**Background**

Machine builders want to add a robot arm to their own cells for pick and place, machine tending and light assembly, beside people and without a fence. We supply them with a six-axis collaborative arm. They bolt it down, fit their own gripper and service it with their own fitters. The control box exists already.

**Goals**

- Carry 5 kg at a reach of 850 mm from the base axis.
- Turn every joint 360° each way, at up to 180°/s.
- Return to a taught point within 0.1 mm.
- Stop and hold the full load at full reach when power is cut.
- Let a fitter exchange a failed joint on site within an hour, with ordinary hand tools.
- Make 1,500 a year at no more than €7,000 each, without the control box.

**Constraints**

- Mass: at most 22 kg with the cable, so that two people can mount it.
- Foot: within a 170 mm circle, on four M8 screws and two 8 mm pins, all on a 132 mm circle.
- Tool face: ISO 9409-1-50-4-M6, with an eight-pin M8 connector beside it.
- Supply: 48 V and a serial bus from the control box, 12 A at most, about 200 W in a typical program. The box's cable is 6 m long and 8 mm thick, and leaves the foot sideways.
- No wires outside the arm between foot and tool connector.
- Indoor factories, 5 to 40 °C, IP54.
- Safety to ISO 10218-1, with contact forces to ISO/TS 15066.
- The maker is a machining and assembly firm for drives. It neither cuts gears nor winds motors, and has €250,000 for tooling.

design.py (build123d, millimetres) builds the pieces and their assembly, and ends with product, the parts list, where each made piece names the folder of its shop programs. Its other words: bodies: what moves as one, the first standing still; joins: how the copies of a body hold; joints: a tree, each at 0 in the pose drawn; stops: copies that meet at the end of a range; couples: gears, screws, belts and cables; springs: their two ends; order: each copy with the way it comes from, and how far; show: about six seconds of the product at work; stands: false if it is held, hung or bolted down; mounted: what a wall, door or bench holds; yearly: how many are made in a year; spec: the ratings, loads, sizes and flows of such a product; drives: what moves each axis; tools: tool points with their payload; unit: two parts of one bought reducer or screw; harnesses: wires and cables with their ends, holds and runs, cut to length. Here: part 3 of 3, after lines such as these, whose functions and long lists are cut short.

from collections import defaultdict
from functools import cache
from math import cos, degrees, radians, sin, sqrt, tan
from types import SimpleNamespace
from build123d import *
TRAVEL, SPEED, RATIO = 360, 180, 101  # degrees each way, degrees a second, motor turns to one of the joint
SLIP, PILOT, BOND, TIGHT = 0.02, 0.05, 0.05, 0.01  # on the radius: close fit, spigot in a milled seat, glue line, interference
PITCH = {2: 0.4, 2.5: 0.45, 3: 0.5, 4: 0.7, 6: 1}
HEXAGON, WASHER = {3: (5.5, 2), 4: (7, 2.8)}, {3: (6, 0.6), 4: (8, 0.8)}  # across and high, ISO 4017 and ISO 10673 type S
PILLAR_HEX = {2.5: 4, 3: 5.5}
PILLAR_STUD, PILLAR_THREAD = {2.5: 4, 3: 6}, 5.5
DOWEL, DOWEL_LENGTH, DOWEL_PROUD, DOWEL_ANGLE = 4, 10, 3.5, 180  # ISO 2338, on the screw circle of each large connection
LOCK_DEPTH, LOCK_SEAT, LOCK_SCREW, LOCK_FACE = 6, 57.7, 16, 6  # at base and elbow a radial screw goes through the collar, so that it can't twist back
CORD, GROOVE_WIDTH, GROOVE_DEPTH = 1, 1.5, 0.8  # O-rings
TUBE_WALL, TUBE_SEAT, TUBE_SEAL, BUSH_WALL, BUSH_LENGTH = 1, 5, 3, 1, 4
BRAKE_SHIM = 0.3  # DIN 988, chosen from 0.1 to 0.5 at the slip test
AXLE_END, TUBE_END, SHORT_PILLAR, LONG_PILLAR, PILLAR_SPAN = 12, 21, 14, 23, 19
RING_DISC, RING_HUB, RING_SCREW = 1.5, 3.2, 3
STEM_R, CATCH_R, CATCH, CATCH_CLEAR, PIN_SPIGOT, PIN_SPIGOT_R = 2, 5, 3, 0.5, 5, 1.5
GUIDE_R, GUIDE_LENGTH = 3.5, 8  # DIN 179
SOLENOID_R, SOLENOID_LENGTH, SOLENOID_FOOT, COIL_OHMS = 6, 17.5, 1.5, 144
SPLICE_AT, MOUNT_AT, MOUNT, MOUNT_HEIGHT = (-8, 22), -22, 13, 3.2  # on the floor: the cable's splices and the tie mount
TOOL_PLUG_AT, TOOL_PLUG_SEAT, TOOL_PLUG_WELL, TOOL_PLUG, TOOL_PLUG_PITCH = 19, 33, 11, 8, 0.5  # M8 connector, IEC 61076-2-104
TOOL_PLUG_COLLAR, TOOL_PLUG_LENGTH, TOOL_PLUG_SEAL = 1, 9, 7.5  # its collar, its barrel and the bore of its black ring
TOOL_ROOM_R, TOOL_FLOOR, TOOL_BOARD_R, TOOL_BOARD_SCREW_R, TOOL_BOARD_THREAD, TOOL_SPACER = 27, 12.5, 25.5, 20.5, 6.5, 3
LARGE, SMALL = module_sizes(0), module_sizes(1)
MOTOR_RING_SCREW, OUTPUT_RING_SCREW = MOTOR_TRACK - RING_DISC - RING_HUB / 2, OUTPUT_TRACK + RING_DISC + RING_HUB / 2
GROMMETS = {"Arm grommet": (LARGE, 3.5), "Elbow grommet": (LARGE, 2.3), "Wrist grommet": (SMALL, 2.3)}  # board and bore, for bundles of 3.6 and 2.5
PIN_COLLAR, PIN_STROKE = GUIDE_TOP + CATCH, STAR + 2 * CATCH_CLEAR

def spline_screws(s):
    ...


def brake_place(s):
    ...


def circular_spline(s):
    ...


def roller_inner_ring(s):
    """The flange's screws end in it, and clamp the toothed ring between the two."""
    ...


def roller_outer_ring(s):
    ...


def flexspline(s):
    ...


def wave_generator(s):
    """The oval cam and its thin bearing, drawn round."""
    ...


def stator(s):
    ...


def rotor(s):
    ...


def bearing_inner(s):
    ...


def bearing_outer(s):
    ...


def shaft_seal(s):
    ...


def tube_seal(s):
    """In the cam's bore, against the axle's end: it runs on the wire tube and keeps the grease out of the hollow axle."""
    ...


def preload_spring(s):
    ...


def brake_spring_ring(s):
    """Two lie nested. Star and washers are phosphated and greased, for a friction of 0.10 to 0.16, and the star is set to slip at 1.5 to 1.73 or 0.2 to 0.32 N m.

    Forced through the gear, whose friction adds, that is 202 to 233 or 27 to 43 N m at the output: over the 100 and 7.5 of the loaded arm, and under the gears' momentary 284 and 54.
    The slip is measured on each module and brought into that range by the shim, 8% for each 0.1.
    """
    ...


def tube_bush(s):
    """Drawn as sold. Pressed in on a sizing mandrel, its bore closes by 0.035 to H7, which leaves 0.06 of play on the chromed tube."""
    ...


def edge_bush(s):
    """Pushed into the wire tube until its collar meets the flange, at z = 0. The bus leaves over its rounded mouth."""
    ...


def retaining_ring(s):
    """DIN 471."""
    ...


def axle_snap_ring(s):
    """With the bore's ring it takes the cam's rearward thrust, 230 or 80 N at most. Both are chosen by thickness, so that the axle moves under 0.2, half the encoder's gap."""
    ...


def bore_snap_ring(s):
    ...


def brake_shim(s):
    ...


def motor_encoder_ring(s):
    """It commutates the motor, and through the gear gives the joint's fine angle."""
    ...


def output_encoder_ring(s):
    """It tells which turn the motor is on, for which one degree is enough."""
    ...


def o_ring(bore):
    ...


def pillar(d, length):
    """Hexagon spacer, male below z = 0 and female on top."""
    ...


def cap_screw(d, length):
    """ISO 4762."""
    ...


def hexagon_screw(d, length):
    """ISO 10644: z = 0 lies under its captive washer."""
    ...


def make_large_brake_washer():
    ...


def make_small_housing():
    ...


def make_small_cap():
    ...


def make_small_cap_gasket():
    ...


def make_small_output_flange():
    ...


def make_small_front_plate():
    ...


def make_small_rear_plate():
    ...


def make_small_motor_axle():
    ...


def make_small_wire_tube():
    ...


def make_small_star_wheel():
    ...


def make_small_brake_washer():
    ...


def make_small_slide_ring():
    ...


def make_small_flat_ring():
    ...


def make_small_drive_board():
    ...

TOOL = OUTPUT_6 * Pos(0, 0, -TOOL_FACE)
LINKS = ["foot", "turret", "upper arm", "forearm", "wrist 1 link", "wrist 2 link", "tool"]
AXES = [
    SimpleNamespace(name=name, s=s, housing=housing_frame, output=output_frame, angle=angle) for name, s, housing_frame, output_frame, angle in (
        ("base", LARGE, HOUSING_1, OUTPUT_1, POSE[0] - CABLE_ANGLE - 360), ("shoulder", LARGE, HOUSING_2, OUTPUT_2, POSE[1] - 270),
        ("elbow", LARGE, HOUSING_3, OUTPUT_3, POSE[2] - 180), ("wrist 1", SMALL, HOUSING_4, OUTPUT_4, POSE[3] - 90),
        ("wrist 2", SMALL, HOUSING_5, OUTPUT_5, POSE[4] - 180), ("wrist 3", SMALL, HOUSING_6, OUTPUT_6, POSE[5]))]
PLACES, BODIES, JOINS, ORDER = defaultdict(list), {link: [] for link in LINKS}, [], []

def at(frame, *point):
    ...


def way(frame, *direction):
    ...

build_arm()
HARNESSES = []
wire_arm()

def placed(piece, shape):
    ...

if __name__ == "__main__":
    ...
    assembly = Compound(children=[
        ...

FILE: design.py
        *placed("Large roller inner ring", roller_inner_ring(LARGE)),  # Large roller inner ring
        *placed("Large roller outer ring", roller_outer_ring(LARGE)),  # Large roller outer ring
        *placed("Large flexspline", flexspline(LARGE)),  # Large flexspline
        *placed("Large wave generator", wave_generator(LARGE)),  # Large wave generator
        *placed("Large stator", stator(LARGE)),  # Large stator
        *placed("Large rotor", rotor(LARGE)),  # Large rotor
        *placed("Large bearing inner ring", bearing_inner(LARGE)),  # Large bearing inner ring
        *placed("Large bearing outer ring", bearing_outer(LARGE)),  # Large bearing outer ring
        *placed("Large shaft seal", shaft_seal(LARGE)),  # Large shaft seal
        *placed("Large tube seal", tube_seal(LARGE)),  # Large tube seal
        *placed("Large plate O-ring", o_ring(LARGE.hat_seal)),  # Large plate O-ring
        *placed("Large flange O-ring", o_ring(LARGE.spline_seal)),  # Large flange O-ring
        *placed("Large preload spring", preload_spring(LARGE)),  # Large preload spring
        *placed("Large tube bush", tube_bush(LARGE)),  # Large tube bush
        *placed("Large edge bush", edge_bush(LARGE)),  # Large edge bush
        *placed("Large axle snap ring", axle_snap_ring(LARGE)),  # Large axle snap ring
        *placed("Large bore snap ring", bore_snap_ring(LARGE)),  # Large bore snap ring
        *placed("Large brake shim", brake_shim(LARGE)),  # Large brake shim
        *placed("Large retaining ring", retaining_ring(LARGE)),  # Large retaining ring
        *placed("Large brake washer", make_large_brake_washer()),  # Large brake washer
        *placed("Large brake spring ring", brake_spring_ring(LARGE)),  # Large brake spring ring
        *placed("Large motor encoder ring", motor_encoder_ring(LARGE)),  # Large motor encoder ring
        *placed("Large output encoder ring", output_encoder_ring(LARGE)),  # Large output encoder ring
        *placed("Large cap pillar", pillar(3, LARGE.cap_pillar)),  # Large cap pillar
        *placed("Large gear screw", cap_screw(LARGE.screw, LARGE.gear_screw_length)),  # Large gear screw
        *placed("Large flange screw", cap_screw(LARGE.screw, LARGE.spline_screw_length)),  # Large flange screw
        *placed("Large joint screw", hexagon_screw(LARGE.screw, LARGE.screw_length)),  # Large joint screw
        *placed("Small housing", make_small_housing()),  # Small housing
        *placed("Small cap", make_small_cap()),  # Small cap
        *placed("Small cap gasket", make_small_cap_gasket()),  # Small cap gasket
        *placed("Small output flange", make_small_output_flange()),  # Small output flange
        *placed("Small front plate", make_small_front_plate()),  # Small front plate
        *placed("Small rear plate", make_small_rear_plate()),  # Small rear plate
        *placed("Small motor axle", make_small_motor_axle()),  # Small motor axle
        *placed("Small wire tube", make_small_wire_tube()),  # Small wire tube
        *placed("Small star wheel", make_small_star_wheel()),  # Small star wheel
        *placed("Small slide ring", make_small_slide_ring()),  # Small slide ring
        *placed("Small flat ring", make_small_flat_ring()),  # Small flat ring
        *placed("Small drive board", make_small_drive_board()),  # Small drive board
        *placed("Small circular spline", circular_spline(SMALL)),  # Small circular spline
        *placed("Small roller inner ring", roller_inner_ring(SMALL)),  # Small roller inner ring
        *placed("Small roller outer ring", roller_outer_ring(SMALL)),  # Small roller outer ring
        *placed("Small flexspline", flexspline(SMALL)),  # Small flexspline
        *placed("Small wave generator", wave_generator(SMALL)),  # Small wave generator
        *placed("Small stator", stator(SMALL)),  # Small stator
        *placed("Small rotor", rotor(SMALL)),  # Small rotor
        *placed("Small bearing inner ring", bearing_inner(SMALL)),  # Small bearing inner ring
        *placed("Small bearing outer ring", bearing_outer(SMALL)),  # Small bearing outer ring
        *placed("Small shaft seal", shaft_seal(SMALL)),  # Small shaft seal
        *placed("Small tube seal", tube_seal(SMALL)),  # Small tube seal
        *placed("Small plate O-ring", o_ring(SMALL.hat_seal)),  # Small plate O-ring
        *placed("Small flange O-ring", o_ring(SMALL.spline_seal)),  # Small flange O-ring
        *placed("Small preload spring", preload_spring(SMALL)),  # Small preload spring
        *placed("Small tube bush", tube_bush(SMALL)),  # Small tube bush
        *placed("Small edge bush", edge_bush(SMALL)),  # Small edge bush
        *placed("Small axle snap ring", axle_snap_ring(SMALL)),  # Small axle snap ring
        *placed("Small bore snap ring", bore_snap_ring(SMALL)),  # Small bore snap ring
        *placed("Small brake shim", brake_shim(SMALL)),  # Small brake shim
        *placed("Small retaining ring", retaining_ring(SMALL)),  # Small retaining ring
        *placed("Small brake washer", make_small_brake_washer()),  # Small brake washer
        *placed("Small brake spring ring", brake_spring_ring(SMALL)),  # Small brake spring ring
        *placed("Small motor encoder ring", motor_encoder_ring(SMALL)),  # Small motor encoder ring
        *placed("Small output encoder ring", output_encoder_ring(SMALL)),  # Small output encoder ring
        *placed("Small cap pillar", pillar(3, SMALL.cap_pillar)),  # Small cap pillar
        *placed("Small gear screw", cap_screw(SMALL.screw, SMALL.gear_screw_length)),  # Small gear screw
        *placed("Small flange screw", cap_screw(SMALL.screw, SMALL.spline_screw_length)),  # Small flange screw
        *placed("Small joint screw", hexagon_screw(SMALL.screw, SMALL.screw_length)),  # Small joint screw
    ])


# ---------------------------------------------------------------- the product
GREY, GREEN, BLUE, BRIGHT = "#77767a paint", "#a3c6bb plastic", "#93bfd2 plastic", "aluminium"
BRAKES_LIFTED = {f"{axis.name} brake": PIN_STROKE for axis in AXES}
SOLENOID = f"pull solenoid with residual shim and release knob, coil {COIL_OHMS} ohm, 2.5 N at {PIN_STROKE} mm on a 48 V pulse, 5 N held on 1 W, flange mount"
STRETCHED = (0, 90, -90)  # elbow, wrist 1 and wrist 2: the arm unfolds before an axis can turn all round


def made(name, material, finish, **more):
    return {name: {"folder": name.lower().replace(" ", "_"), "material": material, "finish": finish, **more}}


def bought(name, what, material, grams, finish="steel", **more):
    return {name: {"bought": what, "material": material, "finish": finish, "grams": grams, **more}}


def thread(male, d, start, end, x=0, y=0, pitch=None):
    return {"male": male, "d": d, "pitch": pitch or PITCH[d], "from": [x, y, start], "to": [x, y, end]}


def hub_thread(bore, z):
    return {"male": False, "d": 2, "pitch": PITCH[2], "from": [bore + RING_SCREW, 0, z], "to": [bore, 0, z]}


def bought_pillar(name, d, length):
    threads = [thread(True, d, 0, -PILLAR_STUD[d]), thread(False, d, length, length - PILLAR_THREAD)]
    return bought(name, f"hexagon spacer M{d}x{length} male-female", "brass C360", round(0.0074 * PILLAR_HEX[d] ** 2 * length, 1), "nickel", threads=threads)

def module_pieces(s):
    n, k, steel, alloy = s.name, s is SMALL, "bearing steel 100Cr6", "aluminium 6061-T6"
    gear = f"strain wave reducer HFUS-{s.gear_size}-100-2SO with crossed roller bearing"
    motor = f"frameless brushless motor {2 * s.stator_r} x {s.stack}, 48 V, {s.motor_torque[0]} N m rated, {s.motor_torque[1]} N m peak, {s.motor_constant} N m/A"
    race = s.z_gear + s.spline_width
    race_threads = [thread(False, s.screw, race, race + s.race_thread, x, y) for x, y in spline_screws(s)]
    axle_d = round(2 * s.axle_r)
    return {
        **made(f"{n} housing", "aluminium A380", GREY), **made(f"{n} cap", "PP", GREEN), **made(f"{n} cap gasket", "foam", "black rubber"),
        **made(f"{n} output flange", alloy, BRIGHT), **made(f"{n} front plate", alloy, BRIGHT), **made(f"{n} rear plate", alloy, BRIGHT),
        **made(f"{n} motor axle", "alloy steel 42CrMo4", "steel"), **made(f"{n} wire tube", "stainless steel 304", "stainless steel"),
        **made(f"{n} star wheel", "spring steel", "blackened steel"), **made(f"{n} slide ring", "acetal (POM)", "black plastic"),
        **made(f"{n} flat ring", "rubber NBR", "black rubber"), **made(f"{n} drive board", "FR4", "green"), **made(f"{n} brake washer", "spring steel", "blackened steel"),
        **bought(f"{n} circular spline", gear, "ductile iron", (170, 40)[k]), **bought(f"{n} roller inner ring", gear, steel, (410, 125)[k], threads=race_threads),
        **bought(f"{n} roller outer ring", gear, steel, (440, 155)[k]), **bought(f"{n} flexspline", gear, "alloy steel 42CrMo4", (120, 45)[k]),
        **bought(f"{n} wave generator", gear, steel, (170, 35)[k]),
        **bought(f"{n} stator", motor, "electrical steel M270-35A", (620, 155)[k], "copper"), **bought(f"{n} rotor", motor, "steel C45", (185, 35)[k]),
        f"{n} bearing inner ring": {"bought": f"BEARING {s.bearing}"}, f"{n} bearing outer ring": {"bought": f"BEARING {s.bearing}"},
        **bought(f"{n} shaft seal", f"radial shaft seal {axle_d}x{2 * s.seal_r:g}x{s.seal_width} NBR", "rubber NBR", (2, 1)[k], "black rubber"),
        **bought(f"{n} tube seal", f"radial shaft seal G {2 * s.tube_r}x{2 * s.cam_seat_r}x{TUBE_SEAL} NBR", "rubber NBR", (1.2, 0.6)[k], "black rubber"),
        f"{n} plate O-ring": {"bought": f"ORING {s.hat_seal}x{CORD}"}, f"{n} flange O-ring": {"bought": f"ORING {s.spline_seal}x{CORD}"},
        **bought(f"{n} preload spring", f"wave spring washer for a {2 * s.bearing_r:g} bore", "spring steel", (1.2, 0.4)[k], flexible=True),
        **bought(f"{n} tube bush", f"oil-filled sintered bronze bush {2 * s.tube_r}x{2 * (s.tube_r + BUSH_WALL)}x{BUSH_LENGTH}", "sintered bronze", (1.6, 1.1)[k], "bronze"),
        **bought(f"{n} retaining ring", f"circlip DIN 471 {axle_d}x{s.clip}", "spring steel", (1.9, 0.8)[k], "blackened steel", flexible=True),
        **bought(f"{n} axle snap ring", f"snap ring for shafts SW {axle_d}", "spring steel", (1.1, 0.8)[k], "blackened steel", flexible=True),
        **bought(f"{n} bore snap ring", f"snap ring for bores SB {2 * s.bearing_r:g}", "spring steel", (2.9, 1)[k], "blackened steel", flexible=True),
        **bought(f"{n} edge bush", f"push-in nylon edge bush for a tube of {2 * (s.tube_r - TUBE_WALL)} bore", "PA6", (0.7, 0.5)[k], "white plastic"),
        **bought(f"{n} brake shim", f"shim ring DIN 988 {axle_d}x{2 * s.shim_r:g}x{BRAKE_SHIM}", "steel DC01", (1.1, 0.5)[k]),
        **bought(f"{n} brake spring ring", f"wave spring washer for a {axle_d} shaft, strip {s.brake_strip}", "spring steel", (1.9, 0.4)[k], flexible=True),
        **bought(f"{n} motor encoder ring", f"nonius magnet ring, {(64, 32)[k]} pole pairs, on a set-screw hub for {axle_d}", "aluminium 6061-T6", (14, 4)[k], "dark grey plastic",
                 threads=[hub_thread(s.axle_r + SLIP, MOTOR_RING_SCREW)]),
        **bought(f"{n} output encoder ring", f"nonius magnet ring, {(64, 32)[k]} pole pairs, on a set-screw hub for {2 * s.tube_r}", "aluminium 6061-T6", (13, 4)[k], "dark grey plastic",
                 threads=[hub_thread(s.journal_r + SLIP, OUTPUT_RING_SCREW)]),
        **bought_pillar(f"{n} cap pillar", 3, s.cap_pillar),
        f"{n} gear screw": {"bought": f"ISO4762 M{s.screw}x{s.gear_screw_length}"},
        f"{n} flange screw": {"bought": f"ISO4762 M{s.screw}x{s.spline_screw_length}"},
        **bought(f"{n} joint screw", f"hexagon screw with captive washer, ISO 10644, M{s.screw}x{s.screw_length}, class 10.9", "bolt steel 23MnB4", (2.2, 1)[k], "zinc steel",
                 threads=[thread(True, s.screw, 0, WASHER[s.screw][1] - s.screw_length)]),
    }


def joints_of(k, axis):
    """The brake pin, the axis, its motor, and the star wheel that slips on the motor's axle."""
    line = {"at": at(axis.housing), "axis": way(axis.housing, 0, 0, 1)}
    lifted = {f"{axis.name} brake": PIN_STROKE}
    unfolded = {other.name: angle - other.angle for other, angle in zip(AXES[2:], STRETCHED) if other is not axis}
    # each module turns 360 degrees each way; in use the elbow stops short of 180, where the wrist would meet the shoulder
    return [
        {"name": f"{axis.name} brake", "type": "slide", "on": axis.case_link, "moves": axis.pin_body, **line, "at": at(axis.housing * brake_place(axis.s)), "range": [0, PIN_STROKE]},
        {"name": axis.name, "type": "hinge", "on": LINKS[k], "moves": LINKS[k + 1], **line, "range": [-TRAVEL - axis.angle, TRAVEL - axis.angle], "after": BRAKES_LIFTED | unfolded},
        {"name": f"{axis.name} motor", "type": "hinge", "on": axis.case_link, "moves": axis.rotor_body, **line},
        {"name": f"{axis.name} clutch", "type": "hinge", "on": axis.rotor_body, "moves": axis.star_body, **line, "holds_by": axis.clutch, "after": lifted}]


def go(seconds, *angles):
    return {"move": {axis.name: angle - axis.angle for axis, angle in zip(AXES, angles)}, "seconds": seconds}


product = {
    "name": "Six-axis collaborative robot arm, 5 kg",
    "yearly": 1500,
    "pieces": {
        **made("Base", "aluminium 6061-T6", BRIGHT), **made("Upper tube", "aluminium 6061-T6", BRIGHT), **made("Tube flange", "aluminium 6061-T6", BRIGHT),
        **made("Elbow adapter", "aluminium A356", GREY), **made("Forearm tube", "aluminium 6061-T6", BRIGHT), **made("Forearm flange", "aluminium 6061-T6", BRIGHT),
        **made("Tool flange", "aluminium 6061-T6", BRIGHT), **made("Brake pin", "stainless steel 420", "stainless steel"), **made("Pin spring", "spring steel", "steel"),
        **made("Cable clamp", "stainless steel 304", "stainless steel"), **made("Encoder board", "FR4", "green"), **made("Tool board", "FR4", "green"),
        **module_pieces(LARGE), **module_pieces(SMALL), **made("Small blue cap", "PP", BLUE, folder="small_cap"),
        **made("Forearm flat ring", "rubber NBR", "black rubber"),
        **bought("Solenoid", SOLENOID, "mild steel S235", 12, "zinc steel"), **bought("Solenoid plunger", SOLENOID, "stainless steel 430", 3.7, "stainless steel"),
        **bought("Pin guide", f"hardened drill bush DIN 179 {2 * STEM_R:g}x{2 * GUIDE_R:g}x{GUIDE_LENGTH}", "bearing steel 100Cr6", 1.6), "Dowel": {"bought": f"ISO2338 {DOWEL}x{DOWEL_LENGTH}"},
        **{name: {"bought": f"slit sleeve grommet, bore {bore}, for a {2 * s.board_hole_r:g} hole", "material": "silicone", "finish": "black rubber", "grams": 0.5} for name, (s, bore) in GROMMETS.items()},
        **bought("Tool connector", "M8 8-pin panel plug with sealing collar and leads, IP67", "brass C360", 5, "nickel", inside="black plastic",
                 threads=[thread(True, TOOL_PLUG, 0, TOOL_ROOM_R - TOOL_PLUG_SEAT, pitch=TOOL_PLUG_PITCH)]),
        "Connector O-ring": {"bought": f"ORING {TOOL_PLUG_SEAL}x{CORD}"},
        **bought("Cable grommet", "sleeve grommet for 8 mm cable", "rubber NBR", 1.5, "black rubber"),
        **bought("Tie mount", f"self-adhesive cable tie mount {MOUNT}x{MOUNT}", "PA6", 0.3, "white plastic"),
        **bought("Board spacer", f"nylon spacer 2.7x5x{TOOL_SPACER}", "PA6", 0.1, "white plastic"),
        **bought_pillar("Short pillar", 2.5, SHORT_PILLAR), **bought_pillar("Board pillar", 3, LONG_PILLAR),
        # all screws and pillars are set with thread locker, except those of the caps and the earth lug
        "Plate screw": {"bought": "ISO4762 M3x10"}, "Pillar screw": {"bought": "ISO4762 M2.5x5"}, "Tool board screw": {"bought": "ISO4762 M2.5x10"},
        "Tube screw": {"bought": "ISO4762 M4x12", "finish": "stainless steel"}, "Cap screw": {"bought": "ISO7380 M3x6", "finish": "stainless steel"},
        "Lock screw": {"bought": f"ISO7380 M3x{LOCK_SCREW}", "finish": "stainless steel"}, "Forearm screw": {"bought": "ISO4026 M4x6", "finish": "stainless steel"},
        "Clamp screw": {"bought": "ISO7380 M3x6", "finish": "stainless steel"}, "Earth screw": {"bought": "ISO7380 M3x6", "finish": "stainless steel"},
        "Ring screw": {"bought": f"ISO4026 M2x{RING_SCREW}", "finish": "stainless steel"},
    },
    "bodies": BODIES,
    "joins": JOINS,
    "joints": [joints_of(k, axis)[n] for n in (1, 2, 0, 3) for k, axis in enumerate(AXES)],
    "stops": [{"joint": f"{axis.name} brake", "at": end, "between": pair} for axis in AXES for end, pair in ((0, [axis.pin, axis.guide]), (PIN_STROKE, [axis.plunger, axis.solenoid]))],
    "springs": [{"copy": axis.spring, "from": [axis.pin_body, at(axis.housing * brake_place(axis.s), 0, 0, PIN_COLLAR)],
                 "to": [axis.case_link, at(axis.housing * brake_place(axis.s), 0, 0, SHORT_PILLAR)]} for axis in AXES],
    # 200 and 202 teeth with the ring as output; base and shoulder turn their housings instead
    "couples": [{"follows": f"{axis.name} motor", "drive": axis.name, "ratio": -RATIO if k < 2 else RATIO, "between": [axis.cam, axis.hat if k < 2 else axis.ring], "unit": True}
                for k, axis in enumerate(AXES)],
    "drives": [{"joint": axis.name, "by": [axis.stator, axis.rotor], "rated": axis.s.rated, "peak": axis.s.peak, "speed": SPEED, "brake": True} for axis in AXES],
    "tools": [{"on": "Tool flange-1", "at": at(TOOL), "payload_kg": 5}],
    "harnesses": HARNESSES,
    "order": ORDER,
    "show": [
        {"move": BRAKES_LIFTED, "seconds": 0.3},
        go(1.6, -140, -105, -90, 75, -90, 60), go(0.7, -140, -120, -105, 45, -90, 60), go(0.7, -140, -105, -90, 75, -90, 60),
        go(2.2, -20, -100, -80, 90, -90, -215), go(0.8, -20, -125, -95, 50, -90, -215), go(1.2, -50, -85, -95, 0, -30, -120),
    ],
    "stands": False,
    "mounted": ["Base-1"],
    "spec": {"grams": 18400, "volts": 48, "watts": 200, "ip": 54, "mates": [["Base-1", "PCD 132"], ["Tool flange-1", "PCD 50"]]},
}
